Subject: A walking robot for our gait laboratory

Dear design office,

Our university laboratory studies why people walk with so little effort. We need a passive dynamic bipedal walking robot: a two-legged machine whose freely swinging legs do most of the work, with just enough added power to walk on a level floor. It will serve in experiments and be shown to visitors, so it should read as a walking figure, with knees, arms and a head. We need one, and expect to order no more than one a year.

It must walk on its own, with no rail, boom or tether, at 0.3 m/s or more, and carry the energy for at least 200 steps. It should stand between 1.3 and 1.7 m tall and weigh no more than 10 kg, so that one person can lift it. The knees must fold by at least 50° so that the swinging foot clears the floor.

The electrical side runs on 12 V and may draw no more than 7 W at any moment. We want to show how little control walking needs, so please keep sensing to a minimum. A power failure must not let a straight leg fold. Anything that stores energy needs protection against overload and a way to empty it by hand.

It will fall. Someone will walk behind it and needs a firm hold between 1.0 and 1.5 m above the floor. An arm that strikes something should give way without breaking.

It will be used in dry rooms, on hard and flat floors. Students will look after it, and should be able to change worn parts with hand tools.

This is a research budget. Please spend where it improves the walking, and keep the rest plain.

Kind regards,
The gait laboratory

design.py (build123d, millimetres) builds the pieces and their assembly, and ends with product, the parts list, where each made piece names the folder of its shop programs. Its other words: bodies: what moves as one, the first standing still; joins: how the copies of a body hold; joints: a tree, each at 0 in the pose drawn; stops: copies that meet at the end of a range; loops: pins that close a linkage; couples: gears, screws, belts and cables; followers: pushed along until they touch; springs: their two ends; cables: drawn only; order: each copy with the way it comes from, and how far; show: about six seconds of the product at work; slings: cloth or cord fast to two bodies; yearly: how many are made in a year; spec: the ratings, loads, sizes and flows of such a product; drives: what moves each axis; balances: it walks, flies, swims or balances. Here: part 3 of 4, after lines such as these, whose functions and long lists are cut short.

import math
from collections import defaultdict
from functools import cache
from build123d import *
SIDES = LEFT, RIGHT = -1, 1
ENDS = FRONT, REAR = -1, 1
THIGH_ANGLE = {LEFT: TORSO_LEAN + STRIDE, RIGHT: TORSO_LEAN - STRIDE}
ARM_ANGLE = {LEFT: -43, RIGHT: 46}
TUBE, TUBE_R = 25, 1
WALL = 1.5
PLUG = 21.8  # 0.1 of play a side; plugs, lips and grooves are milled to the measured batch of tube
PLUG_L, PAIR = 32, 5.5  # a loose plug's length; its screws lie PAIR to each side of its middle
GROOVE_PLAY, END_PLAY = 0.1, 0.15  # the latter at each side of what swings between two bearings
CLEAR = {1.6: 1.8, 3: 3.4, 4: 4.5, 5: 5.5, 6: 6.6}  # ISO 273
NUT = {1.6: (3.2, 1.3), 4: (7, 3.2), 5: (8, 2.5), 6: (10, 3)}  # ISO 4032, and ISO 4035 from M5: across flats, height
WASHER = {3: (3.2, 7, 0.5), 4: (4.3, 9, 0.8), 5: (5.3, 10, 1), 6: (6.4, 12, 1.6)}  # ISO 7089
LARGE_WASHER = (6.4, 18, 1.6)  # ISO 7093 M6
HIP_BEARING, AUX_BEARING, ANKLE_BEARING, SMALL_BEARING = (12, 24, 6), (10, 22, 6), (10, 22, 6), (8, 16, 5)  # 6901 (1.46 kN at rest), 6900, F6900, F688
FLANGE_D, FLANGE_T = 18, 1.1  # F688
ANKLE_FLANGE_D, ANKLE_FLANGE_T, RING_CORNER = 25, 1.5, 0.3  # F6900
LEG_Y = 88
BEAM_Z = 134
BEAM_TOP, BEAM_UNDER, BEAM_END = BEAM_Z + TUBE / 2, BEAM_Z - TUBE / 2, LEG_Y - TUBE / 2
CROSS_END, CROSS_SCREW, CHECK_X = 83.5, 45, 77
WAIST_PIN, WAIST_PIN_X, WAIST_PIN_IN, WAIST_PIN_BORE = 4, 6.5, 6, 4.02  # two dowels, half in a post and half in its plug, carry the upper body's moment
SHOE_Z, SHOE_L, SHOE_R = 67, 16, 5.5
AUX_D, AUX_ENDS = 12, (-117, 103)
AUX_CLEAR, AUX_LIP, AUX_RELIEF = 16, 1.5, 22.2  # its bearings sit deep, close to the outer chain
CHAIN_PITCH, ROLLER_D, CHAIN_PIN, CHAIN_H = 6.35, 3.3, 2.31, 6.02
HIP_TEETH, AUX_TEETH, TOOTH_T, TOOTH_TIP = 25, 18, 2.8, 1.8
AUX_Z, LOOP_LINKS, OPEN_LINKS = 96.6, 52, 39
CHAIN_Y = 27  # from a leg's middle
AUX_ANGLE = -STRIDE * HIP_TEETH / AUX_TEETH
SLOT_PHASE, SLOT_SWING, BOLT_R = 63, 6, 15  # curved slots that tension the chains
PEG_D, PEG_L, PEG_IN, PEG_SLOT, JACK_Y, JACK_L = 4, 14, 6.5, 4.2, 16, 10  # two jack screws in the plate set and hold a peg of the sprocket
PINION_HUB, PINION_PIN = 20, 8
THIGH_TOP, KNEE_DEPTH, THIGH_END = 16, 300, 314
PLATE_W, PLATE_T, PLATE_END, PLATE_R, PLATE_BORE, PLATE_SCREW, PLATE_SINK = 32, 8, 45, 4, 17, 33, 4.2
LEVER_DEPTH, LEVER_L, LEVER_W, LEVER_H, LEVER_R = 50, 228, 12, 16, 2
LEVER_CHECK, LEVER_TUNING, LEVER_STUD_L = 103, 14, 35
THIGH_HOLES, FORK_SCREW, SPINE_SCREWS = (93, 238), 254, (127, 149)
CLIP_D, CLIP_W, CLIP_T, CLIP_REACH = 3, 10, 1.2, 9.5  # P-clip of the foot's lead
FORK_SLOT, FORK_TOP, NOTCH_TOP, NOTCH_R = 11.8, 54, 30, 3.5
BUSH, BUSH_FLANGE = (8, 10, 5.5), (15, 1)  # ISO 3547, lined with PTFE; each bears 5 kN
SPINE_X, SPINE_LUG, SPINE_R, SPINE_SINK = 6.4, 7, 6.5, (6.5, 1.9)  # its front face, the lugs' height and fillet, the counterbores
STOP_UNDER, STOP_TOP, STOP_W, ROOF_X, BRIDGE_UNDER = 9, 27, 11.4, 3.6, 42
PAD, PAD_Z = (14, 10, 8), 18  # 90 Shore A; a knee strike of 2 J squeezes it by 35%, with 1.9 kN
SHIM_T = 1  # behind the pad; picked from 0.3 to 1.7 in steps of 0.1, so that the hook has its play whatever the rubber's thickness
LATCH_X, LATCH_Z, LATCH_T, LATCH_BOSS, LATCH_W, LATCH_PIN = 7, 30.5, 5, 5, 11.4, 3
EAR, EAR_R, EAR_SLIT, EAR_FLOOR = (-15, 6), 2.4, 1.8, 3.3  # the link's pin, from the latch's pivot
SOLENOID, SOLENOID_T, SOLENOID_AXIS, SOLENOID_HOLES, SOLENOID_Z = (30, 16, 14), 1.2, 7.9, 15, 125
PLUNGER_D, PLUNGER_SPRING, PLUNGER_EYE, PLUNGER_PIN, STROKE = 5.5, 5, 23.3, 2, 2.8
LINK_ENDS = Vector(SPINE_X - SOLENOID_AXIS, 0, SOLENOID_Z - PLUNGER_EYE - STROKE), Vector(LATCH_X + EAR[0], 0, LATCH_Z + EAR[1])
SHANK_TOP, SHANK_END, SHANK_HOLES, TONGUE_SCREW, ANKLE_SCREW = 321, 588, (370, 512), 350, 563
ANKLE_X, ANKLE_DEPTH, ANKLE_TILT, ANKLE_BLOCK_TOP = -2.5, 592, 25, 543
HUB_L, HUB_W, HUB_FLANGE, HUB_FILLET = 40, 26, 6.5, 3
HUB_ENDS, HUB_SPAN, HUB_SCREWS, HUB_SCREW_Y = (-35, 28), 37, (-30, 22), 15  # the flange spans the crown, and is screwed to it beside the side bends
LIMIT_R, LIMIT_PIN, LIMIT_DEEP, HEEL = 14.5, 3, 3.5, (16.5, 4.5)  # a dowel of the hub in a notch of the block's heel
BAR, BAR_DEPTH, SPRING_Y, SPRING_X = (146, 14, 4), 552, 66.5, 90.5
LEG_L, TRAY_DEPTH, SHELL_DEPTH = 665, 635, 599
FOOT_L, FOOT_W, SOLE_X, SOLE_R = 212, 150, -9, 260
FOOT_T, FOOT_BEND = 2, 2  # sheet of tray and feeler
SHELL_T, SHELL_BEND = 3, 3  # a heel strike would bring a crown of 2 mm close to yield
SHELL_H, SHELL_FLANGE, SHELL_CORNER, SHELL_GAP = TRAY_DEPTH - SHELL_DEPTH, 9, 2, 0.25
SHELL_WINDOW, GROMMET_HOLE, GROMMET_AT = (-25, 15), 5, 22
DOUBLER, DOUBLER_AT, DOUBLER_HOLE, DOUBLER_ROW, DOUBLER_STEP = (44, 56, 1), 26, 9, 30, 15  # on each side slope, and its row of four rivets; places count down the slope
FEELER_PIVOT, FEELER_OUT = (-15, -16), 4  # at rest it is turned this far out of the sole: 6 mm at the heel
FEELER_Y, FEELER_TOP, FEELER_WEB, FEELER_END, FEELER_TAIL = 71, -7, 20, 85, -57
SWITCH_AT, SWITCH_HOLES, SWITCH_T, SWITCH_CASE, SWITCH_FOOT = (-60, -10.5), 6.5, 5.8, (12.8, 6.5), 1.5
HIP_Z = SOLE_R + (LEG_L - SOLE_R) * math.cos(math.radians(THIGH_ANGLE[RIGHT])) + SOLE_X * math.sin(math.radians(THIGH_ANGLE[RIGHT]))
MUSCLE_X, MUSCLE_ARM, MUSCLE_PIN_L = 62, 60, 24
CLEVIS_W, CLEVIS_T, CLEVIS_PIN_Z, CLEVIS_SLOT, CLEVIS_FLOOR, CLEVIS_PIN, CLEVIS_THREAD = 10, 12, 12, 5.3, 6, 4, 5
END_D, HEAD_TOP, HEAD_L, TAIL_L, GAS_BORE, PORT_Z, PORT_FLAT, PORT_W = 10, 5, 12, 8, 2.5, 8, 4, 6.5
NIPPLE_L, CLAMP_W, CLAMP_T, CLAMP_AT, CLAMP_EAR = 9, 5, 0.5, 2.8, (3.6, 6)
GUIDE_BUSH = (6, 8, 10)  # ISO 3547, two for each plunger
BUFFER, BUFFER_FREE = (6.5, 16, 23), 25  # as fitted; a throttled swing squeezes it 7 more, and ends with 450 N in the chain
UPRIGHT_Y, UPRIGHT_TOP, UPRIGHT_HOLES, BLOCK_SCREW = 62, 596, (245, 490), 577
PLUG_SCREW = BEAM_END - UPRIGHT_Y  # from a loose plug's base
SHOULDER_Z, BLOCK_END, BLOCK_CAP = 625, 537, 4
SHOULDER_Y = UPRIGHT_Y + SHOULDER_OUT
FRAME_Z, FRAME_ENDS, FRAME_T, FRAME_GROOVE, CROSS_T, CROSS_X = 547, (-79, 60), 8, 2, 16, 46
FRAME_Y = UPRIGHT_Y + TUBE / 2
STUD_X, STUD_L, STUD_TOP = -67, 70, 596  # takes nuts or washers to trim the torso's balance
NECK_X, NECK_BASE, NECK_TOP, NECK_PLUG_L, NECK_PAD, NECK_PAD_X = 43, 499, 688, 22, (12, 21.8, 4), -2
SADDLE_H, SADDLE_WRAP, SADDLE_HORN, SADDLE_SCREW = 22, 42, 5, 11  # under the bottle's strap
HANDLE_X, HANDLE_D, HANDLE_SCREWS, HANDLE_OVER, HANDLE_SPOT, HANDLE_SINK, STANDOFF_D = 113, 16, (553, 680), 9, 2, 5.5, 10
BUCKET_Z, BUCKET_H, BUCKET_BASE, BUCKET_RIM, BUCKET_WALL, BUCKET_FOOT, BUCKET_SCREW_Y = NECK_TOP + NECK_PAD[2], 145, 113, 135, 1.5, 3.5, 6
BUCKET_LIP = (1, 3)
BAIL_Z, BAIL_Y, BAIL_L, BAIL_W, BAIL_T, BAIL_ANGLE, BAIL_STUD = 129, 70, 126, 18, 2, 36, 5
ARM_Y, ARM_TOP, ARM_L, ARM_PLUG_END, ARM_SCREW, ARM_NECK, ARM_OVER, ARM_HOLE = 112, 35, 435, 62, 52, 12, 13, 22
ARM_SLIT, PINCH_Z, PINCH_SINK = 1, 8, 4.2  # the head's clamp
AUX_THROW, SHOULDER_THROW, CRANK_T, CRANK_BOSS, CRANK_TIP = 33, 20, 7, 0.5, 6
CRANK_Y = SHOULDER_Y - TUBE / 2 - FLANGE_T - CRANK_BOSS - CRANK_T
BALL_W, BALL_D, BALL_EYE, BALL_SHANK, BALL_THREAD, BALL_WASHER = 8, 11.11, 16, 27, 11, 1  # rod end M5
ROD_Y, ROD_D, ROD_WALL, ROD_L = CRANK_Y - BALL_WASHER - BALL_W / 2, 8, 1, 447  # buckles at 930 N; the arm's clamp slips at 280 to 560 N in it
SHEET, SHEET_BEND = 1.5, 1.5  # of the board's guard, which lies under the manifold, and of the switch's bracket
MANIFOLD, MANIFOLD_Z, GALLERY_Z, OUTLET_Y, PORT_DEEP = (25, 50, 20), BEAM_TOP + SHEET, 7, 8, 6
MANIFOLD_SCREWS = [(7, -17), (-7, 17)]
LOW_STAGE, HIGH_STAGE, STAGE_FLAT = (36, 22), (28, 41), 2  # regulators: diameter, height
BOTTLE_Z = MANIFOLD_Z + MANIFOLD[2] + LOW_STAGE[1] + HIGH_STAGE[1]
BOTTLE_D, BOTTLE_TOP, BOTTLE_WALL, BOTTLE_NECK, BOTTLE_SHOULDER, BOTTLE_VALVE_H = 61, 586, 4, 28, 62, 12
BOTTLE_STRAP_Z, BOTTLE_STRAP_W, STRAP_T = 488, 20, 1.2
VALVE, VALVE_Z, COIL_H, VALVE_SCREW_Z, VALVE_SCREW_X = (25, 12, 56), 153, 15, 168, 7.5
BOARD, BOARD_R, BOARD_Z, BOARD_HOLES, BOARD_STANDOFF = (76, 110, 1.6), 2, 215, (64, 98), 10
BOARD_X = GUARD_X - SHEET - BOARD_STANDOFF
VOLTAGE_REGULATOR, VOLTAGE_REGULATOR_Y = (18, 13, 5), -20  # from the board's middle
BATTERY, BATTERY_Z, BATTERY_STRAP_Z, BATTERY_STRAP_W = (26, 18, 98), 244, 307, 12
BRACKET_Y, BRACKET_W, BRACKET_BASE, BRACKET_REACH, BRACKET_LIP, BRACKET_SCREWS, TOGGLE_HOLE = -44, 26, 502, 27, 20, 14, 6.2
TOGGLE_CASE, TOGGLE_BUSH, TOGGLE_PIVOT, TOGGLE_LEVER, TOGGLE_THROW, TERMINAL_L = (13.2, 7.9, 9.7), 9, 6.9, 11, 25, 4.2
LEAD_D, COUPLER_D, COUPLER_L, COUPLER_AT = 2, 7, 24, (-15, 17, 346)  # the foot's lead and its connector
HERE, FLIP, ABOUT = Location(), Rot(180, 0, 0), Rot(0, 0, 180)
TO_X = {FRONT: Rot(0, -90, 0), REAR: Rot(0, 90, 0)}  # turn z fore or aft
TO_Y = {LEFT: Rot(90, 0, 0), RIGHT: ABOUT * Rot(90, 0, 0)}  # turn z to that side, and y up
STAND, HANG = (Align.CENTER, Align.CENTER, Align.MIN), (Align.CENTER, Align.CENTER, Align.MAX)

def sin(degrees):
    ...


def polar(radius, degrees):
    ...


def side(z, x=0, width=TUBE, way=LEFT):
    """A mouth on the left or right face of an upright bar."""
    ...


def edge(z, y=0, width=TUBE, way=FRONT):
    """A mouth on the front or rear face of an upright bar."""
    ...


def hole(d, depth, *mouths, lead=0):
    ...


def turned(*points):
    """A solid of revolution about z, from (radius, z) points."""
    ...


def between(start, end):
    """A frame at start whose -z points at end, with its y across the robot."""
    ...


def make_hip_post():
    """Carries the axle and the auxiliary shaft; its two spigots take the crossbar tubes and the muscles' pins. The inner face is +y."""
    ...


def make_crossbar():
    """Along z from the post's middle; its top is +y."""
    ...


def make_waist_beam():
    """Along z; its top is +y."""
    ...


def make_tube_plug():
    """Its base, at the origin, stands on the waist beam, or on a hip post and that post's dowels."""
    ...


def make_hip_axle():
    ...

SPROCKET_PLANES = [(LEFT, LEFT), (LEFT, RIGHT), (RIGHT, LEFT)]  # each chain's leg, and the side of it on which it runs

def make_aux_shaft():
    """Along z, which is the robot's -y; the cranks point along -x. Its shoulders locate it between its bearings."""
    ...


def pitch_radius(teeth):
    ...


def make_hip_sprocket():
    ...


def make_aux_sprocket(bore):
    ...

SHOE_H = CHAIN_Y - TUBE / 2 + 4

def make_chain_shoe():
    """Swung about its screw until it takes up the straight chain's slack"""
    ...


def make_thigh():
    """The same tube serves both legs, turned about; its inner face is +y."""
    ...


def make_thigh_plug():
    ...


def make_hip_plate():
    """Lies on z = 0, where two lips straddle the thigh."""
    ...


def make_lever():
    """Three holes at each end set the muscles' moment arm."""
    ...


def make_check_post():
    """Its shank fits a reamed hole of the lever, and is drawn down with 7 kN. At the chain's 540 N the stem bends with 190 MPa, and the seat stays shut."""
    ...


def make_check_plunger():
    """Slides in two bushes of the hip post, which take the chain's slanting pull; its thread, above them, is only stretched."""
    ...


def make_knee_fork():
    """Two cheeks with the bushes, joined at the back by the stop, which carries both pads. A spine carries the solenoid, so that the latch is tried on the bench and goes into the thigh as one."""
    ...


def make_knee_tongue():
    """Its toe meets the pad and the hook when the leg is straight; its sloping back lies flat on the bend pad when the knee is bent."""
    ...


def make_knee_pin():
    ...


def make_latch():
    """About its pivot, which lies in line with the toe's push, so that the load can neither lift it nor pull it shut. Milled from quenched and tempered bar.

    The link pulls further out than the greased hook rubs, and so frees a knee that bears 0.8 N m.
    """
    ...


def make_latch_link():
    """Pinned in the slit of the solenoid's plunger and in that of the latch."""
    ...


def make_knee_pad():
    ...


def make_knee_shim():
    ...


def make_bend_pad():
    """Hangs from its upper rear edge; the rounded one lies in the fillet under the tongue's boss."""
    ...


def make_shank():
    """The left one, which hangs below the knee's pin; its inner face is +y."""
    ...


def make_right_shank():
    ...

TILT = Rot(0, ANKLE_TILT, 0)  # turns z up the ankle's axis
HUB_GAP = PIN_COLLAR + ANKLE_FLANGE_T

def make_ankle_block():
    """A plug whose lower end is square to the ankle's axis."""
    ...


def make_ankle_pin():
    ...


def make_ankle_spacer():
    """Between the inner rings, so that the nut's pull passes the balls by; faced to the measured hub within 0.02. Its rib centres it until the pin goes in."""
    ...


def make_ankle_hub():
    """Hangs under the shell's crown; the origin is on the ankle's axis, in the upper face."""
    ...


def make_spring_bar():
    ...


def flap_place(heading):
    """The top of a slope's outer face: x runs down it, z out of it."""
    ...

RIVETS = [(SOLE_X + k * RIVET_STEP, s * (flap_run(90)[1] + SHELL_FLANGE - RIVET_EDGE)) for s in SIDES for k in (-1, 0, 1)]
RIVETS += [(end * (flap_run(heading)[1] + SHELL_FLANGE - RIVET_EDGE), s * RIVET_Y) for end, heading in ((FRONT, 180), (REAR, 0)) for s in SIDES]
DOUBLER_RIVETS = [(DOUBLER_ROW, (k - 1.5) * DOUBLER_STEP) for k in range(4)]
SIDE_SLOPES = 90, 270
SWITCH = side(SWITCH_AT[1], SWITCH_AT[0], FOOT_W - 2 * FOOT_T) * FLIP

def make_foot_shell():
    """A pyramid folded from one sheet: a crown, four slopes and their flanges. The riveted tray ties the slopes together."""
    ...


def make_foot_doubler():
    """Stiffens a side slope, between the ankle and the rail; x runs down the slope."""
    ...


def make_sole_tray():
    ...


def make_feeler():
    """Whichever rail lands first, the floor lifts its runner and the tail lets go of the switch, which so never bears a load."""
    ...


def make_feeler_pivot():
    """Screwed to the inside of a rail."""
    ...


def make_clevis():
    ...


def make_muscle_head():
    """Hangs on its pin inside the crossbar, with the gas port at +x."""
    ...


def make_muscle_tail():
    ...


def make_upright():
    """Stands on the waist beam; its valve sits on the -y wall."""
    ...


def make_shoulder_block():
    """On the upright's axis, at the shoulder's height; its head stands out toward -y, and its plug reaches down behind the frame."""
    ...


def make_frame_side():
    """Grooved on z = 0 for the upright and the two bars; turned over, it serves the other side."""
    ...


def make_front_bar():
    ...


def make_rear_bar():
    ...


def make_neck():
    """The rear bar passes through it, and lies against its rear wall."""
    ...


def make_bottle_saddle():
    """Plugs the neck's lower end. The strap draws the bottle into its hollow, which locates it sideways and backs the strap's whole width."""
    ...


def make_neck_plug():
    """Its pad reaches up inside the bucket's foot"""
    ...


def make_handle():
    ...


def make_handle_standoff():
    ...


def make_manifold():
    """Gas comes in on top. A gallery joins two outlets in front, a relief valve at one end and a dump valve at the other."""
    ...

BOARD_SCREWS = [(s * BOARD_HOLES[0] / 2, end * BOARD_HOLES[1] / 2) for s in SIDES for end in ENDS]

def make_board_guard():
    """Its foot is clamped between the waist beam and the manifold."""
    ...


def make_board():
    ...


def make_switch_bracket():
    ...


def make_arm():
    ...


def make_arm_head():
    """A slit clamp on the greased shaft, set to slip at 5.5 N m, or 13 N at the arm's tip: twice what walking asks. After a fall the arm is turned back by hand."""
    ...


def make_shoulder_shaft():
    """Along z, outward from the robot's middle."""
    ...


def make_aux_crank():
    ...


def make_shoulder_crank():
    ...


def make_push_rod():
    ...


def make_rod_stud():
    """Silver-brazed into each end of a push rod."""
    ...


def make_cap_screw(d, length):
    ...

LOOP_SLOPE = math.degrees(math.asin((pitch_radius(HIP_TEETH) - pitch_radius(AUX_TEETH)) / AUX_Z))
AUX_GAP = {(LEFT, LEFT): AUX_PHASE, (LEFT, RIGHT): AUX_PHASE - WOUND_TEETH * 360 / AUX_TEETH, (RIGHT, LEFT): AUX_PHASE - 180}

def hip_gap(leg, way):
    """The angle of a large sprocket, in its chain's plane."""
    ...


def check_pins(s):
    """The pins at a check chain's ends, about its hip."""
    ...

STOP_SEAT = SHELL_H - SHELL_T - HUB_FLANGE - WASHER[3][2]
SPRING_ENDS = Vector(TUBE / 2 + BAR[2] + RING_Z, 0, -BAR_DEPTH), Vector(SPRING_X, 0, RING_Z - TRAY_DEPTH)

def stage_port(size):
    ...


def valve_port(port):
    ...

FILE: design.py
def strap(inside, width):
    with BuildPart() as band:
        with BuildSketch():
            add(offset(inside, STRAP_T, mode=Mode.PRIVATE))
            add(inside, mode=Mode.SUBTRACT)
        extrude(amount=width / 2, both=True)
    return band.part


@cache
def make_bottle_strap():
    corner = Vector(NECK_X + TUBE / 2, TUBE / 2)
    leaves = polar(BOTTLE_D / 2, math.degrees(math.atan2(corner.Y, corner.X) + math.acos(BOTTLE_D / 2 / corner.length)))
    with BuildSketch() as inside:
        with BuildLine():
            Polyline((leaves.X, -leaves.Y), (corner.X, -corner.Y), corner, leaves)
            ThreePointArc(leaves, (-BOTTLE_D / 2, 0), (leaves.X, -leaves.Y))
        make_face()
    return strap(inside.sketch, BOTTLE_STRAP_W)


# Electrics and head


@cache
def make_voltage_regulator():
    with BuildPart() as module:
        Box(*VOLTAGE_REGULATOR, align=STAND)
    return module.part


@cache
def make_battery():
    with BuildPart() as battery:
        with BuildSketch():
            RectangleRounded(BATTERY[0], BATTERY[1], 3)
        extrude(amount=BATTERY[2])
    return battery.part


@cache
def make_battery_strap():
    half, back, waist = TUBE / 2, TUBE / 2 + BATTERY[0], BATTERY[1] / 2
    with BuildSketch() as inside:
        Polygon((-half, -half), (half, -half), (back, -waist), (back, waist), (half, half), (-half, half), align=None)
    return strap(inside.sketch, BATTERY_STRAP_W)


@cache
def make_toggle():
    with BuildPart() as switch:
        Box(*TOGGLE_CASE, align=HANG)
        Cylinder(3, TOGGLE_BUSH, align=STAND)
        hole(4.4, 4.5, Pos(0, 0, TOGGLE_BUSH))
        with Locations(*[(x, 0, -TOGGLE_CASE[2]) for x in (-4.7, 0)]):
            Box(0.8, 2, TERMINAL_L, align=HANG)
    return switch.part


@cache
def make_toggle_lever():
    with BuildPart() as lever:
        Sphere(2.15)
        Cone(1, 1.5, TOGGLE_LEVER, align=STAND)
        with Locations((0, 0, TOGGLE_LEVER)):
            Sphere(1.5)
    return lever.part


@cache
def make_bucket():
    base, rim = BUCKET_BASE / 2, BUCKET_RIM / 2
    with BuildPart() as bucket:
        turned((0, 0), (base - BUCKET_WALL, 0), (base - BUCKET_WALL, -BUCKET_FOOT), (base, -BUCKET_FOOT), (base, 0), (rim, BUCKET_H), (0, BUCKET_H))
        with Locations((0, 0, BUCKET_H)):
            Cylinder(rim + BUCKET_LIP[0], BUCKET_LIP[1], align=HANG)
        with Locations(*[side(BAIL_Z, 0, 2 * (BAIL_Y - BAIL_T), s) for s in SIDES]):
            Cylinder(BAIL_STUD, BAIL_STUD, align=HANG)
        with BuildSketch(Plane.XZ):
            Polygon((0, BUCKET_WALL), (base - BUCKET_WALL, BUCKET_WALL), (rim - BUCKET_WALL, BUCKET_H), (0, BUCKET_H), align=None)
        revolve(axis=Axis.Z, mode=Mode.SUBTRACT)
        hole(CLEAR[4], BUCKET_WALL, *[Pos(NECK_X + NECK_PAD_X, s * BUCKET_SCREW_Y, BUCKET_WALL) for s in SIDES])
    return bucket.part


@cache
def make_bail():
    """Hangs from its studs."""
    with BuildPart() as bail:
        with BuildSketch(Plane.YZ):
            Ellipse(BAIL_Y, BAIL_L)
            Ellipse(BAIL_Y - BAIL_T, BAIL_L - BAIL_T, mode=Mode.SUBTRACT)
            Rectangle(2 * BAIL_Y, BAIL_L, align=(Align.CENTER, Align.MAX), mode=Mode.INTERSECT)
        extrude(amount=BAIL_W / 2, both=True)
        with BuildSketch(*[Plane(side(0, 0, 2 * BAIL_Y, s)) for s in SIDES]):
            Circle(BAIL_W / 2)
            Rectangle(BAIL_W, BAIL_W, align=(Align.CENTER, Align.MIN), mode=Mode.INTERSECT)
        extrude(amount=-BAIL_T)
        hole(BAIL_STUD, 2 * BAIL_Y, side(0, 0, 2 * BAIL_Y))
    return bail.part


@cache
def make_bail_stud():
    with BuildPart() as stud:
        turned((0, -BAIL_T), (BAIL_STUD / 2 - 0.1, -BAIL_T), (BAIL_STUD / 2 - 0.1, 0), (BAIL_STUD, 0), (BAIL_STUD, 1), (BAIL_STUD - 2, 2), (0, 2))
    return stud.part


# Layout. Every copy is placed on its body, and takes its step in the order of assembly as it goes.
# Walking shakes everything: each screw and plain nut gets medium thread locker, and each gas fitting has its own sealing ring

TORSO = Pos(0, 0, HIP_Z)
THIGH = {s: TORSO * Pos(0, s * LEG_Y, 0) * Rot(0, THIGH_ANGLE[s], 0) for s in SIDES}
KNEE = {s: THIGH[s] * Pos(0, 0, -KNEE_DEPTH) for s in SIDES}
ANKLE = {s: THIGH[s] * Pos(ANKLE_X, 0, -ANKLE_DEPTH) * TILT for s in SIDES}
FOOT = {s: THIGH[s] * Pos(0, 0, -TRAY_DEPTH) for s in SIDES}
COIL = {s: KNEE[s] * Plane((SPINE_X, 0, SOLENOID_Z), (0, 0, -1), (-1, 0, 0)).location for s in SIDES}
AUX = TORSO * Pos(0, 0, AUX_Z) * Rot(0, AUX_ANGLE, 0) * TO_Y[LEFT]
SHOULDER = {s: TORSO * Pos(0, 0, SHOULDER_Z) * Rot(0, ARM_ANGLE[s], 0) for s in SIDES}
CRANK = {s: (AUX * (HERE if s == LEFT else FLIP) * Pos(0, 0, CRANK_Y), SHOULDER[s] * TO_Y[s] * Pos(0, 0, CRANK_Y)) for s in SIDES}
BALL = {s: [crank_at * Pos(-throw, 0, ROD_Y - CRANK_Y) for crank_at, throw in zip(CRANK[s], (AUX_THROW, SHOULDER_THROW))] for s in SIDES}
ROD_EYE = {s: [between(ball.position, other.position) for ball, other in zip(BALL[s], BALL[s][::-1])] for s in SIDES}
CLEVIS = {(s, end): THIGH[s] * Pos(end * MUSCLE_ARM, 0, LEVER_H / 2 - LEVER_DEPTH) for s in SIDES for end in ENDS}
MUSCLE_PINS = {(s, end): [(TORSO * Pos(end * MUSCLE_X, s * LEG_Y, BEAM_Z)).position, (clevis * Pos(0, 0, CLEVIS_PIN_Z)).position] for (s, end), clevis in CLEVIS.items()}
MUSCLE = {(s, end): between(*pins) * (HERE if end == FRONT else ABOUT) for (s, end), pins in MUSCLE_PINS.items()}
NIPPLE = {key: head * edge(-PORT_Z, 0, 2 * PORT_FLAT, REAR) for key, head in MUSCLE.items()}
CHECK_ANCHOR = {s: (TORSO * Pos(-CHECK_X, s * LEG_Y, BEAM_UNDER) * FLIP, THIGH[s] * Pos(-LEVER_CHECK, 0, LEVER_H / 2 - LEVER_DEPTH)) for s in SIDES}
FEELER_SCREW = {s: FOOT[s] * Pos(HUB_SCREWS[1], 0, 0) for s in SIDES}
CLIP = {s: THIGH[s] * side(-FORK_SCREW, way=s) * (ABOUT if s == LEFT else HERE) for s in SIDES}
VALVE_AT = {s: TORSO * Pos(0, s * (FRAME_Y + VALVE[1] / 2), VALVE_Z) for s in SIDES}
MANIFOLD_AT = TORSO * Pos(0, 0, MANIFOLD_Z)
BOARD_AT = TORSO * Plane((BOARD_X, 0, BOARD_Z), (0, -1, 0), (-1, 0, 0)).location
BRACKET = TORSO * Pos(-CROSS_X - CROSS_T / 2, BRACKET_Y, BRACKET_BASE)

TOGGLE = BRACKET * Pos(-BRACKET_REACH / 2, 0, SHEET) * FLIP
BAIL = TORSO * Pos(0, 0, BUCKET_Z + BAIL_Z) * Rot(0, -BAIL_ANGLE, 0)
COUPLER = {s: THIGH[s] * Pos(COUPLER_AT[0], s * COUPLER_AT[1], -COUPLER_AT[2]) for s in SIDES}
HALF = {LEFT: HERE, RIGHT: ABOUT}  # the right copy is the left one, turned about
NAME, NUMBER, END_NAME = {LEFT: "left", RIGHT: "right"}, {LEFT: 1, RIGHT: 2}, {FRONT: "front", REAR: "rear"}
UP, DOWN, AHEAD, BEHIND = (0, 0, 1), (0, 0, -1), (-1, 0, 0), (1, 0, 0)

PLACES, BODIES, JOINS, ORDER = defaultdict(list), {"torso": []}, [], []


def point(place, at=(0, 0, 0)):
    return [round(v, 4) for v in (place * Pos(*at)).position]


def heading(place, way=UP):
    return [round(v, 6) for v in (place * Pos(*way)).position - place.position]


def copy(piece, body, place):
    PLACES[piece].append(place)
    BODIES.setdefault(body, []).append(f"{piece}-{len(PLACES[piece])}")
    return BODIES[body][-1]


def move(steps, names, place, way, travel):
    steps.append({"put": names, "from": heading(place, way), "travel": travel} if steps else {"put": names})


def fit(steps, piece, body, *places, way=UP, travel=50, joined=None):
    """Each copy comes from the given way in its own frame; copies that come the same way share a step."""
    names, batches = [], defaultdict(list)
    for place in places:
        names.append(copy(piece, body, place))
        batches[tuple(heading(place, way))].append((names[-1], place))
    for batch in batches.values():
        move(steps, [name for name, _ in batch], batch[0][1], way, travel)
    JOINS.extend([name, *joined] for name in names if joined)
    return names[0]


def fit_unit(steps, place, *parts, way=UP, travel=50):
    """The parts of a bought unit, each as (piece, body) and, if it is not at the unit's origin, its place there."""
    names = [copy(piece, body, place * (offset_in_unit[0] if offset_in_unit else HERE)) for piece, body, *offset_in_unit in parts]
    move(steps, names, place, way, travel)
    return names


def fit_group(steps, name, group, place, way, travel):
    steps.append({"group": name, "steps": group})
    steps.append({"put": [f"@{name}"], "from": heading(place, way), "travel": travel})


def wind(steps, piece, place, joined=None):
    name = copy(piece, "torso", place)
    steps.append({"put": [name], "in_place": "wound"})
    JOINS.extend([name, other, "tie"] for other in joined or ())


def fit_bearing(steps, kind, mouth, housing, outer_body, journal, inner_body, sunk, way=UP, travel=None):
    """The outer ring is pressed in."""
    inner, outer = fit_unit(steps, mouth * Pos(0, 0, -sunk), (f"{kind} inner ring", inner_body), (f"{kind} outer ring", outer_body), way=way, travel=travel or round(sunk + 7))
    JOINS.extend([[outer, housing, "press"], [inner, journal, "press"]])


def fit_clevis_pin(steps, body, clevis, s):
    eye = f"Clevis-{PLACES['Clevis'].index(clevis) + 1}"
    fit(steps, "Dowel 4x12", body, Pos((clevis * Pos(0, 0, CLEVIS_PIN_Z)).position) * TO_Y[s], joined=(eye, "press"))


def both_sides(place, z, x=0, width=TUBE):
    return [place * side(z, x, width, way) for way in SIDES]


def fit_eye_bolt(steps, piece, body, mouth, through):
    fit(steps, piece, body, mouth, travel=15)
    fit(steps, "Nut M4", body, mouth * Pos(0, 0, -through) * FLIP, travel=12)


def build_post(s):
    steps, at = [], TORSO * Pos(0, s * LEG_Y, 0)
    post = fit(steps, "Hip post", "torso", at * HALF[s])
    fit_bearing(steps, "Aux bearing", at * side(AUX_Z, way=-s), post, "torso", "Aux shaft-1", "aux shaft", TUBE - AUX_LIP)
    for z in (-PLUG / 2, PLUG / 2 - GUIDE_BUSH[2]):
        fit(steps, "Guide bush", "torso", at * Pos(-CHECK_X, 0, BEAM_Z + z), travel=30, joined=(post, "press"))
    for end in ENDS:
        fit(steps, "Crossbar", "torso", at * Plane((0, 0, BEAM_Z), (0, end, 0), (end, 0, 0)).location, travel=80)
        fit(steps, "Button screw M4x12", "torso", at * side(BEAM_Z, end * CROSS_SCREW, way=s))
    buffer = at * Pos(-CHECK_X, 0, BEAM_TOP + LARGE_WASHER[2])
    fit(steps, "Check plunger", "torso", CHECK_ANCHOR[s][0], travel=70)
    fit(steps, "Large washer M6", "torso", buffer * Pos(0, 0, -LARGE_WASHER[2]))
    fit(steps, "Check buffer", "torso", buffer)
    fit(steps, "Large washer M6", "torso", buffer * Pos(0, 0, BUFFER[2]))
    fit(steps, "Lock nut M6", "torso", buffer * Pos(0, 0, BUFFER[2] + LARGE_WASHER[2]))
    plug_at = at * Plane((0, -s * TUBE / 2, BEAM_Z), UP, (0, -s, 0)).location
    fit(steps, "Dowel 4x12", "torso", *[plug_at * Pos(0, end * WAIST_PIN_X, 0) for end in ENDS], travel=20, joined=(post, "press"))
    fit(steps, "Tube plug", "torso", plug_at)
    fit(steps, "Cap screw M4x40", "torso", *[plug_at * Pos(dx, 0, PLUG_L) for dx in (-PAIR, PAIR)])
    return steps


def build_sole(s):
    steps, rocker, body, at = [], [], f"{NAME[s]} foot", FOOT[s]
    tray = fit(steps, "Sole tray", body, at)
    for way in SIDES:
        fit_eye_bolt(steps, "Heel eye bolt", body, at * Pos(SPRING_X, way * SPRING_Y, 0), FOOT_T)
    fit_unit(steps, at * SWITCH, ("Foot switch", body), ("Foot switch lever", f"{NAME[s]} switch lever"), travel=20)
    holes = [at * SWITCH * Pos(end * SWITCH_HOLES / 2, 0) for end in ENDS]
    fit(steps, "Cap screw M1.6x10", body, *[mouth * Pos(0, 0, -FOOT_T) * FLIP for mouth in holes])
    fit(steps, "Nut M1.6", body, *[mouth * Pos(0, 0, SWITCH_T) for mouth in holes], travel=10)
    pivots = both_sides(at, FEELER_PIVOT[1], FEELER_PIVOT[0], FOOT_W)
    fit(rocker, "Feeler", f"{NAME[s]} feeler", at)
    fit(rocker, "Feeler pivot", body, *[mouth * Pos(0, 0, -FOOT_T) * FLIP for mouth in pivots], way=DOWN, travel=10)
    # The feeler rests on this screw's head; the washer is picked from shims, so that the switch just clicks, with 0.2 to spare
    fit(rocker, "Shoulder screw", body, FEELER_SCREW[s] * Pos(0, 0, STOP_SEAT) * FLIP)
    fit(rocker, "Feeler spring", body, FEELER_SCREW[s] * Pos(0, 0, FEELER_TOP))
    fit(rocker, "Washer M3", body, FEELER_SCREW[s] * Pos(0, 0, STOP_SEAT), travel=15)
    fit_group(steps, f"{NAME[s]} feeler", rocker, at, DOWN, 60)
    fit(steps, "Button screw M3x6", body, *pivots)
    fit(steps, "Sole rubber", body, *[at * Pos(0, way * (FOOT_W - FOOT_T) / 2, 0) for way in SIDES], way=DOWN, travel=25, joined=(tray, "glue"))
    return steps


def build_foot(s):
    steps, body, shank, at = [], f"{NAME[s]} foot", f"{NAME[s]} shank", FOOT[s]
    hub_at, bearing = ANKLE[s] * Pos(0, 0, -HUB_GAP), (body, f"Ankle pin-{NUMBER[s]}", shank, ANKLE_BEARING[2] - ANKLE_FLANGE_T)
    hub = fit(steps, "Ankle hub", body, hub_at * TILT.inverse())
    fit(steps, "Dowel 3x12", body, hub_at * Pos(LIMIT_R, 0), joined=(hub, "press"))
    fit_bearing(steps, "Ankle bearing", hub_at * Pos(0, 0, -HUB_L) * FLIP, hub, *bearing)
    fit(steps, "Ankle spacer", shank, hub_at * Pos(0, 0, -HUB_L / 2))
    fit_bearing(steps, "Ankle bearing", hub_at, hub, *bearing)
    fit(steps, "Foot shell", body, at)
    fit(steps, "Button screw M3x8", body, *[at * Pos(x, way * HUB_SCREW_Y, SHELL_H) for x in HUB_SCREWS for way in SIDES])
    slopes = [at * flap_place(turn) for turn in SIDE_SLOPES]
    fit(steps, "Foot doubler", body, *slopes, travel=10)
    fit(steps, "Doubler rivet", body, *[slope * Pos(*spot, DOUBLER[2]) for slope in slopes for spot in DOUBLER_RIVETS], travel=12)
    fit(steps, "Grommet", body, *[slope * Pos(GROMMET_AT, 0) for slope in slopes], travel=10)
    fit_group(steps, f"{NAME[s]} sole", build_sole(s), at, DOWN, 40)
    fit(steps, "Rivet", body, *[at * Pos(x, y, SHELL_T) for x, y in RIVETS], travel=12)
    return steps


def build_shank(s):
    steps, body, at = [], f"{NAME[s]} shank", THIGH[s]
    block = fit(steps, "Ankle block", body, ANKLE[s] * TILT.inverse() * Pos(-ANKLE_X, 0, 0))
    fit(steps, "Ankle pin", body, ANKLE[s], way=DOWN, joined=(block, "press"))
    # Both plugs are abraded and bonded in the bare bore with epoxy, which fills their play and bears a knee strike with 7 MPa; the screws locate them
    shank = fit(steps, "Shank" if s == LEFT else "Right shank", body, KNEE[s], joined=(block, "glue"))
    fit(steps, "Knee tongue", body, KNEE[s], joined=(shank, "glue"))
    fit(steps, "Leg screw", body, *both_sides(at, -ANKLE_SCREW), *both_sides(at, -TONGUE_SCREW))
    bar = at * Plane((TUBE / 2, 0, -BAR_DEPTH), (0, 1, 0), BEHIND).location
    fit(steps, "Tube grommet", body, *[at * side(-depth, way=way) for depth, way in zip(SHANK_HOLES, (s, -s))], travel=10)
    fit(steps, "Spring bar", body, bar)
    fit(steps, "Button screw M4x12", body, *[bar * Pos(dx, 0, BAR[2]) for dx in (-PAIR, PAIR)])
    for way in SIDES:
        fit_eye_bolt(steps, "Eye bolt", body, bar * Pos(way * SPRING_Y, 0, BAR[2]) * Rot(0, 0, 90), BAR[2])
    fit_group(steps, f"{NAME[s]} foot", build_foot(s), ANKLE[s], DOWN, 60)
    under = ANKLE[s] * Pos(0, 0, -HUB_GAP - HUB_L - ANKLE_FLANGE_T) * FLIP
    fit(steps, "Washer M6", body, under)
    fit(steps, "Lock nut M6", body, under * Pos(0, 0, WASHER[6][2]))
    for way in SIDES:
        name = copy("Ankle spring", body, at * Pos(0, way * SPRING_Y, 0) * between(*SPRING_ENDS))
        steps.append({"put": [name], "in_place": "opened"})
    return steps


def build_knee(s):
    steps, hook, body, at = [], [], f"{NAME[s]} thigh", KNEE[s]
    latch, plunger, pivot = f"{NAME[s]} latch", f"{NAME[s]} plunger", at * side(LATCH_Z, LATCH_X, 0)
    fork = fit(steps, "Knee fork", body, at)
    for mouth in both_sides(at, 0, 0, -FORK_SLOT):  # up the slot, then drawn into its cheek by a screw
        bush = copy("Knee bush", body, mouth)
        steps.append({"put": [bush], "path": [heading(mouth, (0, 0, BUSH[2] - BUSH_FLANGE[1] + GROOVE_PLAY)), heading(at, (0, 0, -TUBE))]})
        JOINS.append([bush, fork, "press"])
    # The shim is picked on the bench, with the tongue on a loose pin and a feeler gauge at the hook, before anything is glued
    shim = fit(steps, "Knee shim", body, at * Pos(PAD[2] + SHIM_T, 0, PAD_Z) * TO_X[FRONT], joined=(fork, "glue"))
    fit(steps, "Knee pad", body, at * Pos(PAD[2], 0, PAD_Z) * TO_X[FRONT], joined=(shim, "glue"))
    fit(steps, "Bend pad", body, at * Pos(TUBE / 2, 0, STOP_UNDER) * Plane.XZ.location, way=(0, -1, 0), joined=(fork, "glue"))
    fit_unit(steps, COIL[s], ("Solenoid frame", body), ("Solenoid coil", body), ("Solenoid plunger", plunger, Pos(STROKE, 0, 0)),
             ("Solenoid spring", body, Pos(SOLENOID[0] / 2, 0, SOLENOID_AXIS) * TO_X[REAR]))
    fit(steps, "Button screw M3x4", body, *[at * edge(SOLENOID_Z + end * SOLENOID_HOLES / 2, 0, PLUG - 2 * SPINE_SINK[1], REAR) for end in ENDS])
    ear = fit(hook, "Latch", latch, pivot)
    fit(hook, "Latch link", f"{NAME[s]} latch link", at * between(*LINK_ENDS) * Rot(-90, 0, 0), way=(0, -1, 0), travel=10)
    fit(hook, "Spring pin 2x6", latch, pivot * Pos(*EAR), joined=(ear, "press"))
    fit_group(steps, latch, hook, at, AHEAD, 30)
    fit(steps, "Dowel 3x20", body, pivot, joined=(fork, "press"))
    fit(steps, "Spring pin 2x6", plunger, at * Pos(LINK_ENDS[0]) * TO_Y[LEFT], joined=(f"Solenoid plunger-{NUMBER[s]}", "press"))
    return steps


def fit_clevis(steps, body, clevis):
    """Screws a stud into a clevis from under the lever, and locks it there."""
    fit(steps, "Clevis", body, clevis)
    fit(steps, "Lever stud", body, clevis * Pos(0, 0, CLEVIS_THREAD), way=DOWN, travel=70)
    fit(steps, "Nut M4", body, clevis * Pos(0, 0, -LEVER_H) * FLIP)


def build_leg(s):
    steps, body, at = [], f"{NAME[s]} thigh", THIGH[s]
    fit(steps, "Thigh", body, at * HALF[s])
    fit_group(steps, f"{NAME[s]} knee", build_knee(s), at, DOWN, 200)
    fit(steps, "Leg screw", body, at * side(-FORK_SCREW, way=-s))
    fit(steps, "Button screw M3x8", body, *[at * side(-depth, way=-s) for depth in SPINE_SCREWS])
    fit(steps, "Tube grommet", body, *[at * side(-depth, way=way) for depth, way in zip(THIGH_HOLES, (-s, s))], travel=10)
    fit(steps, "Lead clip", body, CLIP[s])
    fit(steps, "Button screw M4x12", body, CLIP[s] * Pos(0, 0, 2 * CLIP_T))
    fit(steps, "Thigh lever", body, at * Pos(0, 0, -LEVER_DEPTH), way=AHEAD, travel=140)
    fit(steps, "Thigh plug", body, at)
    fit(steps, "Button screw M4x12", body, *both_sides(at, -LEVER_DEPTH))
    for end in ENDS:
        fit_clevis(steps, body, CLEVIS[s, end])
    under = CHECK_ANCHOR[s][1] * Pos(0, 0, -LEVER_H) * FLIP
    fit(steps, "Check post", body, CHECK_ANCHOR[s][1])
    fit(steps, "Washer M6", body, under)
    fit(steps, "Lock nut M6", body, under * Pos(0, 0, WASHER[6][2]))
    fit_group(steps, f"{NAME[s]} shank", build_shank(s), at, DOWN, 60)
    fit(steps, "Knee pin", f"{NAME[s]} shank", KNEE[s] * TO_Y[s], joined=(f"Knee tongue-{NUMBER[s]}", "press"))
    fit_unit(steps, COUPLER[s], ("Lead plug", f"{NAME[s]} shank"), ("Lead socket", f"{NAME[s]} shank"), way=AHEAD)
    return steps


def build_hip_plate(s, way):
    """The jack screws turn the sprocket to tension its chain and set the torso's lean, and then carry the torque."""
    steps, body, at = [], f"{NAME[s]} thigh", THIGH[s] * side(0, way=way)
    plate = fit(steps, "Hip plate", body, at)
    fit_bearing(steps, "Hip bearing", at * FLIP, plate, body, "Hip axle-1", "torso", HIP_BEARING[2])
    if (s, way) in SPROCKET_PLANES:
        sprocket = fit(steps, "Hip sprocket", body, chain_plane(s, way) * Rot(0, 0, hip_gap(s, way)))
        peg = polar(BOLT_R, 225 + (hip_gap(s, way) + SLOT_PHASE - way * THIGH_ANGLE[s]) % 90)
        fit(steps, "Dowel 4x14", body, at * Pos(peg.X, peg.Y, PLATE_T - PEG_IN + PEG_L / 2), joined=(sprocket, "press"))
        fit(steps, "Set screw M4x10", body, *[at * Pos(peg.X, 0) * edge(PLATE_T / 2, -JACK_Y, PEG_D + 2 * JACK_L, end) for end in ENDS])
        fit(steps, "Button screw M3x14", body, *[at * Pos(0, 0, CHAIN_Y - TUBE / 2 + TOOTH_T / 2) * Pos(polar(BOLT_R, 45 + 90 * k)) for k in range(4)])
    return steps


def chain_plane(s, way):
    return TORSO * side(0, 0, 2 * (way * s * LEG_Y + CHAIN_Y), way)


def build_shoulder(s):
    """Pressed together on the bench, so that no force passes the balls: the outer bearing onto the bare shaft by its inner ring, and into the block by its flange;
    then the inner bearing by both rings at once, with the block and the shaft's outer end on the anvil."""
    steps, spindle, body = [], [], f"{NAME[s]} arm"
    outer, inner = [TORSO * Pos(0, s * SHOULDER_Y, 0) * side(SHOULDER_Z, way=way) for way in (s, -s)]
    block = fit(steps, "Shoulder block", "torso", TORSO * Pos(0, s * UPRIGHT_Y, SHOULDER_Z) * HALF[s])
    journal = fit(spindle, "Shoulder shaft", body, SHOULDER[s] * TO_Y[s])
    bearing = block, "torso", journal, body, SMALL_BEARING[2] - FLANGE_T
    fit_bearing(spindle, "Flanged bearing", outer, *bearing, way=DOWN, travel=40)
    fit_group(steps, f"{NAME[s]} shoulder shaft", spindle, outer, UP, 40)
    fit_bearing(steps, "Flanged bearing", inner, *bearing, travel=20)
    crank = fit(steps, "Shoulder crank", body, CRANK[s][1], way=DOWN, travel=20)
    fit(steps, "Spring pin 3x16", body, CRANK[s][1] * side(CRANK_T / 2, 0, 0, RIGHT), travel=25, joined=(crank, "press"))
    return steps


def build_upright(s):
    steps, at = build_shoulder(s), TORSO * Pos(0, s * UPRIGHT_Y, 0)
    fit(steps, "Upright", "torso", at * Pos(0, 0, BEAM_TOP) * HALF[s], way=DOWN, travel=90)
    fit(steps, "Button screw M4x12", "torso", *both_sides(at, BLOCK_SCREW))
    if s == LEFT:  # for the main switch's lead, which leaves on the side away from the push rod
        fit(steps, "Tube grommet", "torso", *[at * side(z, way=way) for z, way in zip(UPRIGHT_HOLES, (RIGHT, LEFT))], travel=10)
    return steps


def fit_rod_end(steps, s, k, carrier, way):
    """The lower (0) or upper (1) end of a push rod, and the washer between it and its crank."""
    fit_unit(steps, ROD_EYE[s][k], ("Rod end", f"{NAME[s]} push rod"), ("Rod end ball", carrier), travel=20)
    fit(steps, "Washer M5", carrier, BALL[s][k] * Pos(0, 0, BALL_W / 2), way=way, travel=20)


def fit_ball_screw(steps, s, k, carrier):
    fit(steps, "Button screw M5x16", carrier, BALL[s][k] * Pos(0, 0, -BALL_W / 2) * FLIP, travel=20)


def fit_pinion(steps, piece, s, way):
    at = chain_plane(s, way) * Pos(0, AUX_Z) * Rot(0, 0, AUX_GAP[s, way])
    pinion = fit(steps, piece, "aux shaft", at, way=(0, 0, s * way), travel=60)
    fit(steps, "Spring pin 3x20", "aux shaft", at * edge(-PINION_PIN, 0, 0), travel=25, joined=(pinion, "press"))


def build_aux_shaft():
    """Each hub is drilled through its shaft, and pinned on the bench."""
    steps = []
    fit(steps, "Aux shaft", "aux shaft", AUX)
    for s in SIDES:
        linkage = []
        fit_rod_end(linkage, s, 0, "aux shaft", UP)
        crank = fit(linkage, "Aux crank", "aux shaft", CRANK[s][0], travel=20)
        fit_ball_screw(linkage, s, 0, "aux shaft")
        fit_group(steps, f"{NAME[s]} aux crank", linkage, CRANK[s][0], UP, 90)
        fit(steps, "Spring pin 3x24", "aux shaft", CRANK[s][0] * side(CRANK_T / 2, 0, 0, s), travel=30, joined=(crank, "press"))
        fit_pinion(steps, "Aux sprocket", s, -s)
    return steps


def build_push_rod(s):
    steps, body = [], f"{NAME[s]} push rod"
    half = (BALL[s][1].position - BALL[s][0].position).length / 2
    rod = fit(steps, "Push rod", body, ROD_EYE[s][1] * Pos(0, 0, -half))
    fit(steps, "Rod stud", body, *[eye * Pos(0, 0, ROD_L / 2 - half) for eye in ROD_EYE[s]], travel=20, joined=(rod, "solder"))
    fit(steps, "Thin nut M5", body, *[eye * Pos(0, 0, -BALL_SHANK - NUT[5][1]) for eye in ROD_EYE[s]], travel=20)
    return steps


def build_muscle(s, end):
    steps, name, head_at = [], f"{NAME[s]} {END_NAME[end]} muscle", MUSCLE[s, end]
    to_tail = Pos(0, 0, -(MUSCLE_PINS[s, end][0] - MUSCLE_PINS[s, end][1]).length) * FLIP
    state = "Filled" if s == end else "Vented"
    sleeves = fit_unit(steps, head_at, (f"{state} sleeve", f"{name} head"), (f"{state} sleeve tail", f"{name} tail", to_tail))
    for sleeve, at, collar, part in zip(sleeves, (head_at, head_at * to_tail), (HEAD_L, TAIL_L), ("head", "tail")):
        fit(steps, f"Muscle {part}", f"{name} {part}", at, travel=15, joined=(sleeve, "crimp"))
        fit(steps, "Ear clamp", f"{name} {part}", at * Pos(0, 0, -collar - CLAMP_AT), travel=25, joined=(sleeve, "clamp"))
    fit(steps, "Hose nipple", f"{name} head", NIPPLE[s, end])
    return steps


def build_controller():
    steps, screws = [], [BOARD_AT * Pos(x, y) for x, y in BOARD_SCREWS]
    fit(steps, "Board guard", "torso", TORSO * Pos(0, 0, BEAM_TOP))
    fit(steps, "Board standoff", "torso", *[mouth * Pos(0, 0, -BOARD_STANDOFF) for mouth in screws])
    fit(steps, "Button screw M3x6", "torso", *[mouth * Pos(0, 0, -BOARD_STANDOFF - SHEET) * FLIP for mouth in screws])
    circuit = []
    board = fit(circuit, "Control board", "torso", BOARD_AT)
    fit(circuit, "Voltage regulator", "torso", BOARD_AT * Pos(0, VOLTAGE_REGULATOR_Y, BOARD[2]), travel=15, joined=(board, "solder"))
    fit_group(steps, "control board", circuit, BOARD_AT, UP, 50)
    fit(steps, "Button screw M3x6", "torso", *[mouth * Pos(0, 0, BOARD[2]) for mouth in screws])
    return steps


def build_manifold():
    steps = []
    fit(steps, "Manifold", "torso", MANIFOLD_AT)
    fit(steps, "Push-in fitting", "torso", *[MANIFOLD_AT * edge(GALLERY_Z, s * OUTLET_Y, MANIFOLD[0]) for s in SIDES])
    fit(steps, "Relief valve", "torso", MANIFOLD_AT * side(GALLERY_Z, 0, MANIFOLD[1], RIGHT))
    fit(steps, "Dump valve", "torso", MANIFOLD_AT * side(GALLERY_Z, 0, MANIFOLD[1], LEFT))
    fit(steps, "Low regulator", "torso", MANIFOLD_AT * Pos(0, 0, MANIFOLD[2]))
    fit(steps, "High regulator", "torso", MANIFOLD_AT * Pos(0, 0, MANIFOLD[2] + LOW_STAGE[1]))
    fit(steps, "Stage relief valve", "torso", MANIFOLD_AT * Pos(0, 0, MANIFOLD[2] + LOW_STAGE[1]) * stage_port(HIGH_STAGE))
    return steps


def build_valve(s):
    steps, at = [], VALVE_AT[s]
    fit_unit(steps, at, ("Valve", "torso"), ("Valve coil", "torso", Pos(0, 0, VALVE[2])))
    fit(steps, "Flow control", "torso", at * valve_port("supply"))
    fit(steps, "Silencer", "torso", at * valve_port("exhaust"))
    fit(steps, "Y fitting", "torso", at * valve_port("work"))
    return steps


def build_neck():
    steps = []
    fit(steps, "Neck", "torso", TORSO * Pos(NECK_X, 0, NECK_BASE))
    fit(steps, "Bottle saddle", "torso", TORSO * Pos(NECK_X, 0, NECK_BASE), way=DOWN)
    fit(steps, "Button screw M4x12", "torso", *both_sides(TORSO, NECK_BASE + SADDLE_SCREW, NECK_X))
    fit(steps, "Rear bar", "torso", TORSO * Pos(CROSS_X, 0, FRAME_Z), way=(0, 1, 0), travel=100)
    fit(steps, "Neck plug", "torso", TORSO * Pos(NECK_X, 0, NECK_TOP))
    fit(steps, "Handle standoff", "torso", *[TORSO * edge(z, 0, 2 * NECK_X + TUBE, REAR) for z in HANDLE_SCREWS])
    fit(steps, "Handle", "torso", TORSO * Pos(HANDLE_X, 0, HANDLE_SCREWS[0]), way=BEHIND)
    fit(steps, "Cap screw M5x70", "torso", *[TORSO * edge(z, 0, 2 * (HANDLE_X - HANDLE_SINK) + HANDLE_D, REAR) for z in HANDLE_SCREWS], travel=80)
    return steps


def build_switch():
    steps = []
    fit(steps, "Switch bracket", "torso", BRACKET)
    fit_unit(steps, TOGGLE, ("Main switch", "torso"), ("Main switch lever", "switch lever", Pos(0, 0, TOGGLE_PIVOT) * Rot(0, -TOGGLE_THROW / 2, 0)), way=DOWN)
    fit(steps, "Switch nut", "torso", TOGGLE * Pos(0, 0, SHEET))
    for step, way in zip(steps[1:], (-1, 1)):  # along the bush, then along the slanted lever
        straight = (0, 0, way * (TOGGLE_BUSH - SHEET))
        del step["from"], step["travel"]
        step["path"] = [heading(TOGGLE, straight), heading(TOGGLE * Rot(0, -TOGGLE_THROW / 2, 0), (0, 0, way * 2 * TOGGLE_LEVER))]
    return steps


def build_arm(s):
    steps, body, at = [], f"{NAME[s]} arm", SHOULDER[s] * Pos(0, s * ARM_Y, 0)
    head = fit(steps, "Arm head", body, at, joined=(f"Shoulder shaft-{NUMBER[s]}", "clamp"))
    fit(steps, "Arm", body, at, way=DOWN, joined=(head, "glue"))  # with epoxy
    fit(steps, "Arm screw", body, *both_sides(at, -ARM_SCREW))
    return steps

def build_robot(steps):
    fit(steps, "Waist beam", "torso", TORSO * side(BEAM_Z, 0, 0))
    fit_group(steps, "controller", build_controller(), TORSO, UP, 40)
    fit_group(steps, "manifold", build_manifold(), TORSO, UP, 140)
    fit(steps, "Cap screw M4x12", "torso", *[TORSO * Pos(x, y, BEAM_TOP - WALL) * FLIP for x, y in MANIFOLD_SCREWS])

    # The left post carries both shafts while the inner plates and the right post slide on; the axle aligns the posts before their screws go in
    fit_group(steps, "left post", build_post(LEFT), TORSO, (0, LEFT, 0), 50)
    fit_group(steps, "aux shaft", build_aux_shaft(), TORSO, (0, RIGHT, 0), 50)
    fit(steps, "Hip axle", "torso", TORSO * TO_Y[LEFT], way=DOWN, travel=50)
    for s in SIDES:
        fit_group(steps, f"{NAME[s]} inner plate", build_hip_plate(s, -s), TORSO, (0, RIGHT, 0), 200)
    fit_group(steps, "right post", build_post(RIGHT), TORSO, (0, RIGHT, 0), 50)
    for k, s in enumerate(SIDES, 1):
        foot = TORSO * Pos(0, s * UPRIGHT_Y, BEAM_TOP)
        fit(steps, "Spring pin 3x24", "torso", TORSO * Pos(0, s * LEG_Y, 0) * TO_X[FRONT], travel=30, joined=(f"Hip post-{k}", "press"))
        fit(steps, "Tube plug", "torso", foot * HALF[s])
        fit(steps, "Cap screw M4x40", "torso", *[foot * Pos(dx, 0, PLUG_L) for dx in (-PAIR, PAIR)])
        fit_group(steps, f"{NAME[s]} upright", build_upright(s), TORSO, UP, 50)
        fit(steps, "Button screw M4x12", "torso", *[foot * edge(PLUG_SCREW, dy, way=end) for end in ENDS for dy in (-PAIR, PAIR)])
        fit_group(steps, f"{NAME[s]} valve", build_valve(s), TORSO, (0, s, 0), 40)
        heads = [VALVE_AT[s] * side(VALVE_SCREW_Z - VALVE_Z, end * VALVE_SCREW_X, VALVE[1], s) for end in ENDS]
        fit(steps, "Cap screw M3x18", "torso", *heads)
        fit_group(steps, f"{NAME[s]} push rod", build_push_rod(s), ROD_EYE[s][1], UP, 20)
        fit_rod_end(steps, s, 1, f"{NAME[s]} arm", (0, 1, 0))
        fit_ball_screw(steps, s, 1, f"{NAME[s]} arm")
    fit_pinion(steps, "Outer aux sprocket", LEFT, LEFT)

    for k, s in enumerate(SIDES, 1):
        thigh = f"{NAME[s]} thigh"
        fit_group(steps, f"{NAME[s]} outer plate", build_hip_plate(s, s), TORSO, (0, s, 0), 20)
        for end in ENDS:
            fit_group(steps, f"{NAME[s]} {END_NAME[end]} muscle", build_muscle(s, end), MUSCLE[s, end], DOWN, 25)
            fit(steps, "Dowel 4x24", "torso", Pos(MUSCLE_PINS[s, end][0]) * TO_Y[s], joined=(f"Hip post-{k}", "press"))
        fit_group(steps, f"{NAME[s]} leg", build_leg(s), THIGH[s], DOWN, 60)
        fit(steps, "Cap screw M4x12", thigh, *[plate * Pos(dx, -PLATE_SCREW, PLATE_T - PLATE_SINK) for plate in both_sides(THIGH[s], 0) for dx in (-PAIR, PAIR)])
        for end in ENDS:
            fit_clevis_pin(steps, thigh, CLEVIS[s, end], s)
        steps.append({"put": [copy(f"{NAME[s].title()} check chain", "torso", TORSO * Pos(0, s * LEG_Y, 0))], "in_place": "threaded"})
        for body, pin, fork in zip(("torso", thigh), check_pins(s), ("Check plunger", "Check post")):
            fit(steps, "Dowel 3x8", body, TORSO * Pos(0, s * LEG_Y, 0) * Pos(pin) * TO_Y[s], joined=(f"{fork}-{k}", "press"))
    wind(steps, "Outer crossed chain", chain_plane(LEFT, LEFT))
    wind(steps, "Inner crossed chain", chain_plane(LEFT, RIGHT))
    wind(steps, "Straight chain", chain_plane(RIGHT, LEFT))
    run = pitch_radius(HIP_TEETH) - SHOE_Z * sin(LOOP_SLOPE) - CHAIN_H / 2 - SHOE_R
    shoe = TORSO * side(SHOE_Z, 0, -2 * BEAM_END) * Rot(0, 0, LOOP_SLOPE - math.degrees(math.acos(run / SHOE_L)))
    fit(steps, "Chain shoe", "torso", shoe, travel=25)
    fit(steps, "Washer M5", "torso", shoe * Pos(0, 0, SHOE_H), travel=10)
    fit(steps, "Cap screw M5x30", "torso", shoe * Pos(0, 0, SHOE_H + WASHER[5][2]), travel=35)

    frame = {s: TORSO * Pos(0, s * (FRAME_Y - FRAME_GROOVE), FRAME_Z) * Rot(-s * 90, 0, 0) for s in SIDES}
    fit_group(steps, "neck", build_neck(), TORSO, BEHIND, 60)
    fit(steps, "Front bar", "torso", TORSO * Pos(-CROSS_X, 0, FRAME_Z), way=AHEAD)
    for s in SIDES:
        fit(steps, "Frame side", "torso", frame[s])
        fit(steps, "Button screw M4x16", "torso", frame[s] * Pos(0, 0, FRAME_T))
        fit(steps, "Button screw M5x16", "torso", *[frame[s] * Pos(end * CROSS_X, 0, FRAME_T) for end in ENDS])
    stud = TORSO * Pos(STUD_X, FRAME_GROOVE - FRAME_Y - FRAME_T / 2, FRAME_Z)
    fit(steps, "Trim stud", "torso", stud * Pos(0, 0, STUD_TOP - FRAME_Z), travel=80)
    fit(steps, "Nut M4", "torso", *[stud * turn * Pos(0, 0, TUBE / 2) for turn in (HERE, FLIP)])
    fit_group(steps, "main switch", build_switch(), TORSO, AHEAD, 40)
    fit(steps, "Button screw M4x12", "torso", *[BRACKET * edge(FRAME_Z - BRACKET_BASE, s * BRACKET_SCREWS / 2, 2 * SHEET) for s in SIDES])
    for k, s in enumerate(SIDES, 1):
        fit_group(steps, f"{NAME[s]} arm", build_arm(s), TORSO, (0, s, 0), 60)
        fit(steps, "Cap screw M4x16", f"{NAME[s]} arm", SHOULDER[s] * edge(PINCH_Z, s * ARM_Y, PLUG - 2 * PINCH_SINK))
        battery = fit(steps, "Battery", "torso", TORSO * Pos((TUBE + BATTERY[0]) / 2, s * UPRIGHT_Y, BATTERY_Z), way=BEHIND)
        wind(steps, "Battery strap", TORSO * Pos(0, s * UPRIGHT_Y, BATTERY_STRAP_Z), (battery, f"Upright-{k}"))
    bottle, *_ = fit_unit(steps, TORSO * Pos(0, 0, BOTTLE_Z), ("Gas bottle", "torso"), ("Bottle collar", "torso"), ("Bottle valve", "torso"), travel=400)
    wind(steps, "Bottle strap", TORSO * Pos(0, 0, BOTTLE_STRAP_Z), (bottle, "Bottle saddle-1"))
    fit(steps, "Cap screw M5x10", "torso", TORSO * Pos(NECK_X, 0, 0) * edge(HANDLE_SCREWS[1]))
    bucket = TORSO * Pos(0, 0, BUCKET_Z)
    fit_unit(steps, bucket, ("Bucket", "torso"), ("Bail", "torso", bucket.inverse() * BAIL), *[("Bail stud", "torso", side(BAIL_Z, 0, 2 * BAIL_Y, s)) for s in SIDES])
    seats = [bucket * Pos(NECK_X + NECK_PAD_X, s * BUCKET_SCREW_Y, BUCKET_WALL) for s in SIDES]
    fit(steps, "Washer M4", "torso", *seats, travel=160)
    fit(steps, "Button screw M4x12", "torso", *[seat * Pos(0, 0, WASHER[4][2]) for seat in seats], travel=160)


build_robot(ORDER)

if __name__ == "__main__":
    assembly = Compound(children=[
        *[place * make_waist_beam() for place in PLACES["Waist beam"]],  # Waist beam
        *[place * make_hip_post() for place in PLACES["Hip post"]],  # Hip post
        *[place * make_crossbar() for place in PLACES["Crossbar"]],  # Crossbar
        *[place * make_tube_plug() for place in PLACES["Tube plug"]],  # Tube plug
        *[place * make_hip_axle() for place in PLACES["Hip axle"]],  # Hip axle
        *[place * make_aux_shaft() for place in PLACES["Aux shaft"]],  # Aux shaft
        *[place * make_hip_sprocket() for place in PLACES["Hip sprocket"]],  # Hip sprocket
        *[place * make_aux_sprocket(AUX_D) for place in PLACES["Aux sprocket"]],  # Aux sprocket
        *[place * make_aux_sprocket(AUX_BEARING[0]) for place in PLACES["Outer aux sprocket"]],  # Outer aux sprocket
        *[place * make_chain_shoe() for place in PLACES["Chain shoe"]],  # Chain shoe
        *[place * make_thigh() for place in PLACES["Thigh"]],  # Thigh
        *[place * make_thigh_plug() for place in PLACES["Thigh plug"]],  # Thigh plug
        *[place * make_hip_plate() for place in PLACES["Hip plate"]],  # Hip plate
        *[place * make_lever() for place in PLACES["Thigh lever"]],  # Thigh lever
        *[place * make_check_post() for place in PLACES["Check post"]],  # Check post
        *[place * make_check_plunger() for place in PLACES["Check plunger"]],  # Check plunger
        *[place * make_knee_fork() for place in PLACES["Knee fork"]],  # Knee fork
        *[place * make_knee_tongue() for place in PLACES["Knee tongue"]],  # Knee tongue
        *[place * make_knee_pin() for place in PLACES["Knee pin"]],  # Knee pin
        *[place * make_latch() for place in PLACES["Latch"]],  # Latch
        *[place * make_latch_link() for place in PLACES["Latch link"]],  # Latch link
        *[place * make_knee_pad() for place in PLACES["Knee pad"]],  # Knee pad
        *[place * make_knee_shim() for place in PLACES["Knee shim"]],  # Knee shim
        *[place * make_bend_pad() for place in PLACES["Bend pad"]],  # Bend pad
        *[place * make_shank() for place in PLACES["Shank"]],  # Shank
        *[place * make_right_shank() for place in PLACES["Right shank"]],  # Right shank
        *[place * make_ankle_block() for place in PLACES["Ankle block"]],  # Ankle block
        *[place * make_ankle_pin() for place in PLACES["Ankle pin"]],  # Ankle pin
        *[place * make_ankle_spacer() for place in PLACES["Ankle spacer"]],  # Ankle spacer
        *[place * make_ankle_hub() for place in PLACES["Ankle hub"]],  # Ankle hub
        *[place * make_spring_bar() for place in PLACES["Spring bar"]],  # Spring bar
        *[place * make_foot_shell() for place in PLACES["Foot shell"]],  # Foot shell
        *[place * make_foot_doubler() for place in PLACES["Foot doubler"]],  # Foot doubler
        *[place * make_sole_tray() for place in PLACES["Sole tray"]],  # Sole tray
        *[place * make_feeler() for place in PLACES["Feeler"]],  # Feeler
        *[place * make_feeler_pivot() for place in PLACES["Feeler pivot"]],  # Feeler pivot
        *[place * make_clevis() for place in PLACES["Clevis"]],  # Clevis
        *[place * make_muscle_head() for place in PLACES["Muscle head"]],  # Muscle head
        *[place * make_muscle_tail() for place in PLACES["Muscle tail"]],  # Muscle tail
        *[place * make_upright() for place in PLACES["Upright"]],  # Upright
        *[place * make_shoulder_block() for place in PLACES["Shoulder block"]],  # Shoulder block
        *[place * make_frame_side() for place in PLACES["Frame side"]],  # Frame side
        *[place * make_front_bar() for place in PLACES["Front bar"]],  # Front bar
        *[place * make_rear_bar() for place in PLACES["Rear bar"]],  # Rear bar
        *[place * make_neck() for place in PLACES["Neck"]],  # Neck
        *[place * make_neck_plug() for place in PLACES["Neck plug"]],  # Neck plug
        *[place * make_bottle_saddle() for place in PLACES["Bottle saddle"]],  # Bottle saddle
        *[place * make_handle() for place in PLACES["Handle"]],  # Handle
        *[place * make_handle_standoff() for place in PLACES["Handle standoff"]],  # Handle standoff
        *[place * make_manifold() for place in PLACES["Manifold"]],  # Manifold
        *[place * make_board_guard() for place in PLACES["Board guard"]],  # Board guard
        *[place * make_board() for place in PLACES["Control board"]],  # Control board
        *[place * make_switch_bracket() for place in PLACES["Switch bracket"]],  # Switch bracket
        *[place * make_arm() for place in PLACES["Arm"]],  # Arm
        *[place * make_arm_head() for place in PLACES["Arm head"]],  # Arm head
        *[place * make_shoulder_shaft() for place in PLACES["Shoulder shaft"]],  # Shoulder shaft
        *[place * make_aux_crank() for place in PLACES["Aux crank"]],  # Aux crank
        *[place * make_shoulder_crank() for place in PLACES["Shoulder crank"]],  # Shoulder crank
        *[place * make_push_rod() for place in PLACES["Push rod"]],  # Push rod
        *[place * make_rod_stud() for place in PLACES["Rod stud"]],  # Rod stud
        *[place * make_cap_screw(1.6, 10) for place in PLACES["Cap screw M1.6x10"]],  # Cap screw M1.6x10
        *[place * make_cap_screw(3, 18) for place in PLACES["Cap screw M3x18"]],  # Cap screw M3x18
        *[place * make_cap_screw(4, 12) for place in PLACES["Cap screw M4x12"]],  # Cap screw M4x12
        *[place * make_cap_screw(4, 16) for place in PLACES["Cap screw M4x16"]],  # Cap screw M4x16
        *[place * make_cap_screw(4, 40) for place in PLACES["Cap screw M4x40"]],  # Cap screw M4x40
        *[place * make_cap_screw(5, 10) for place in PLACES["Cap screw M5x10"]],  # Cap screw M5x10
        *[place * make_cap_screw(5, 30) for place in PLACES["Cap screw M5x30"]],  # Cap screw M5x30
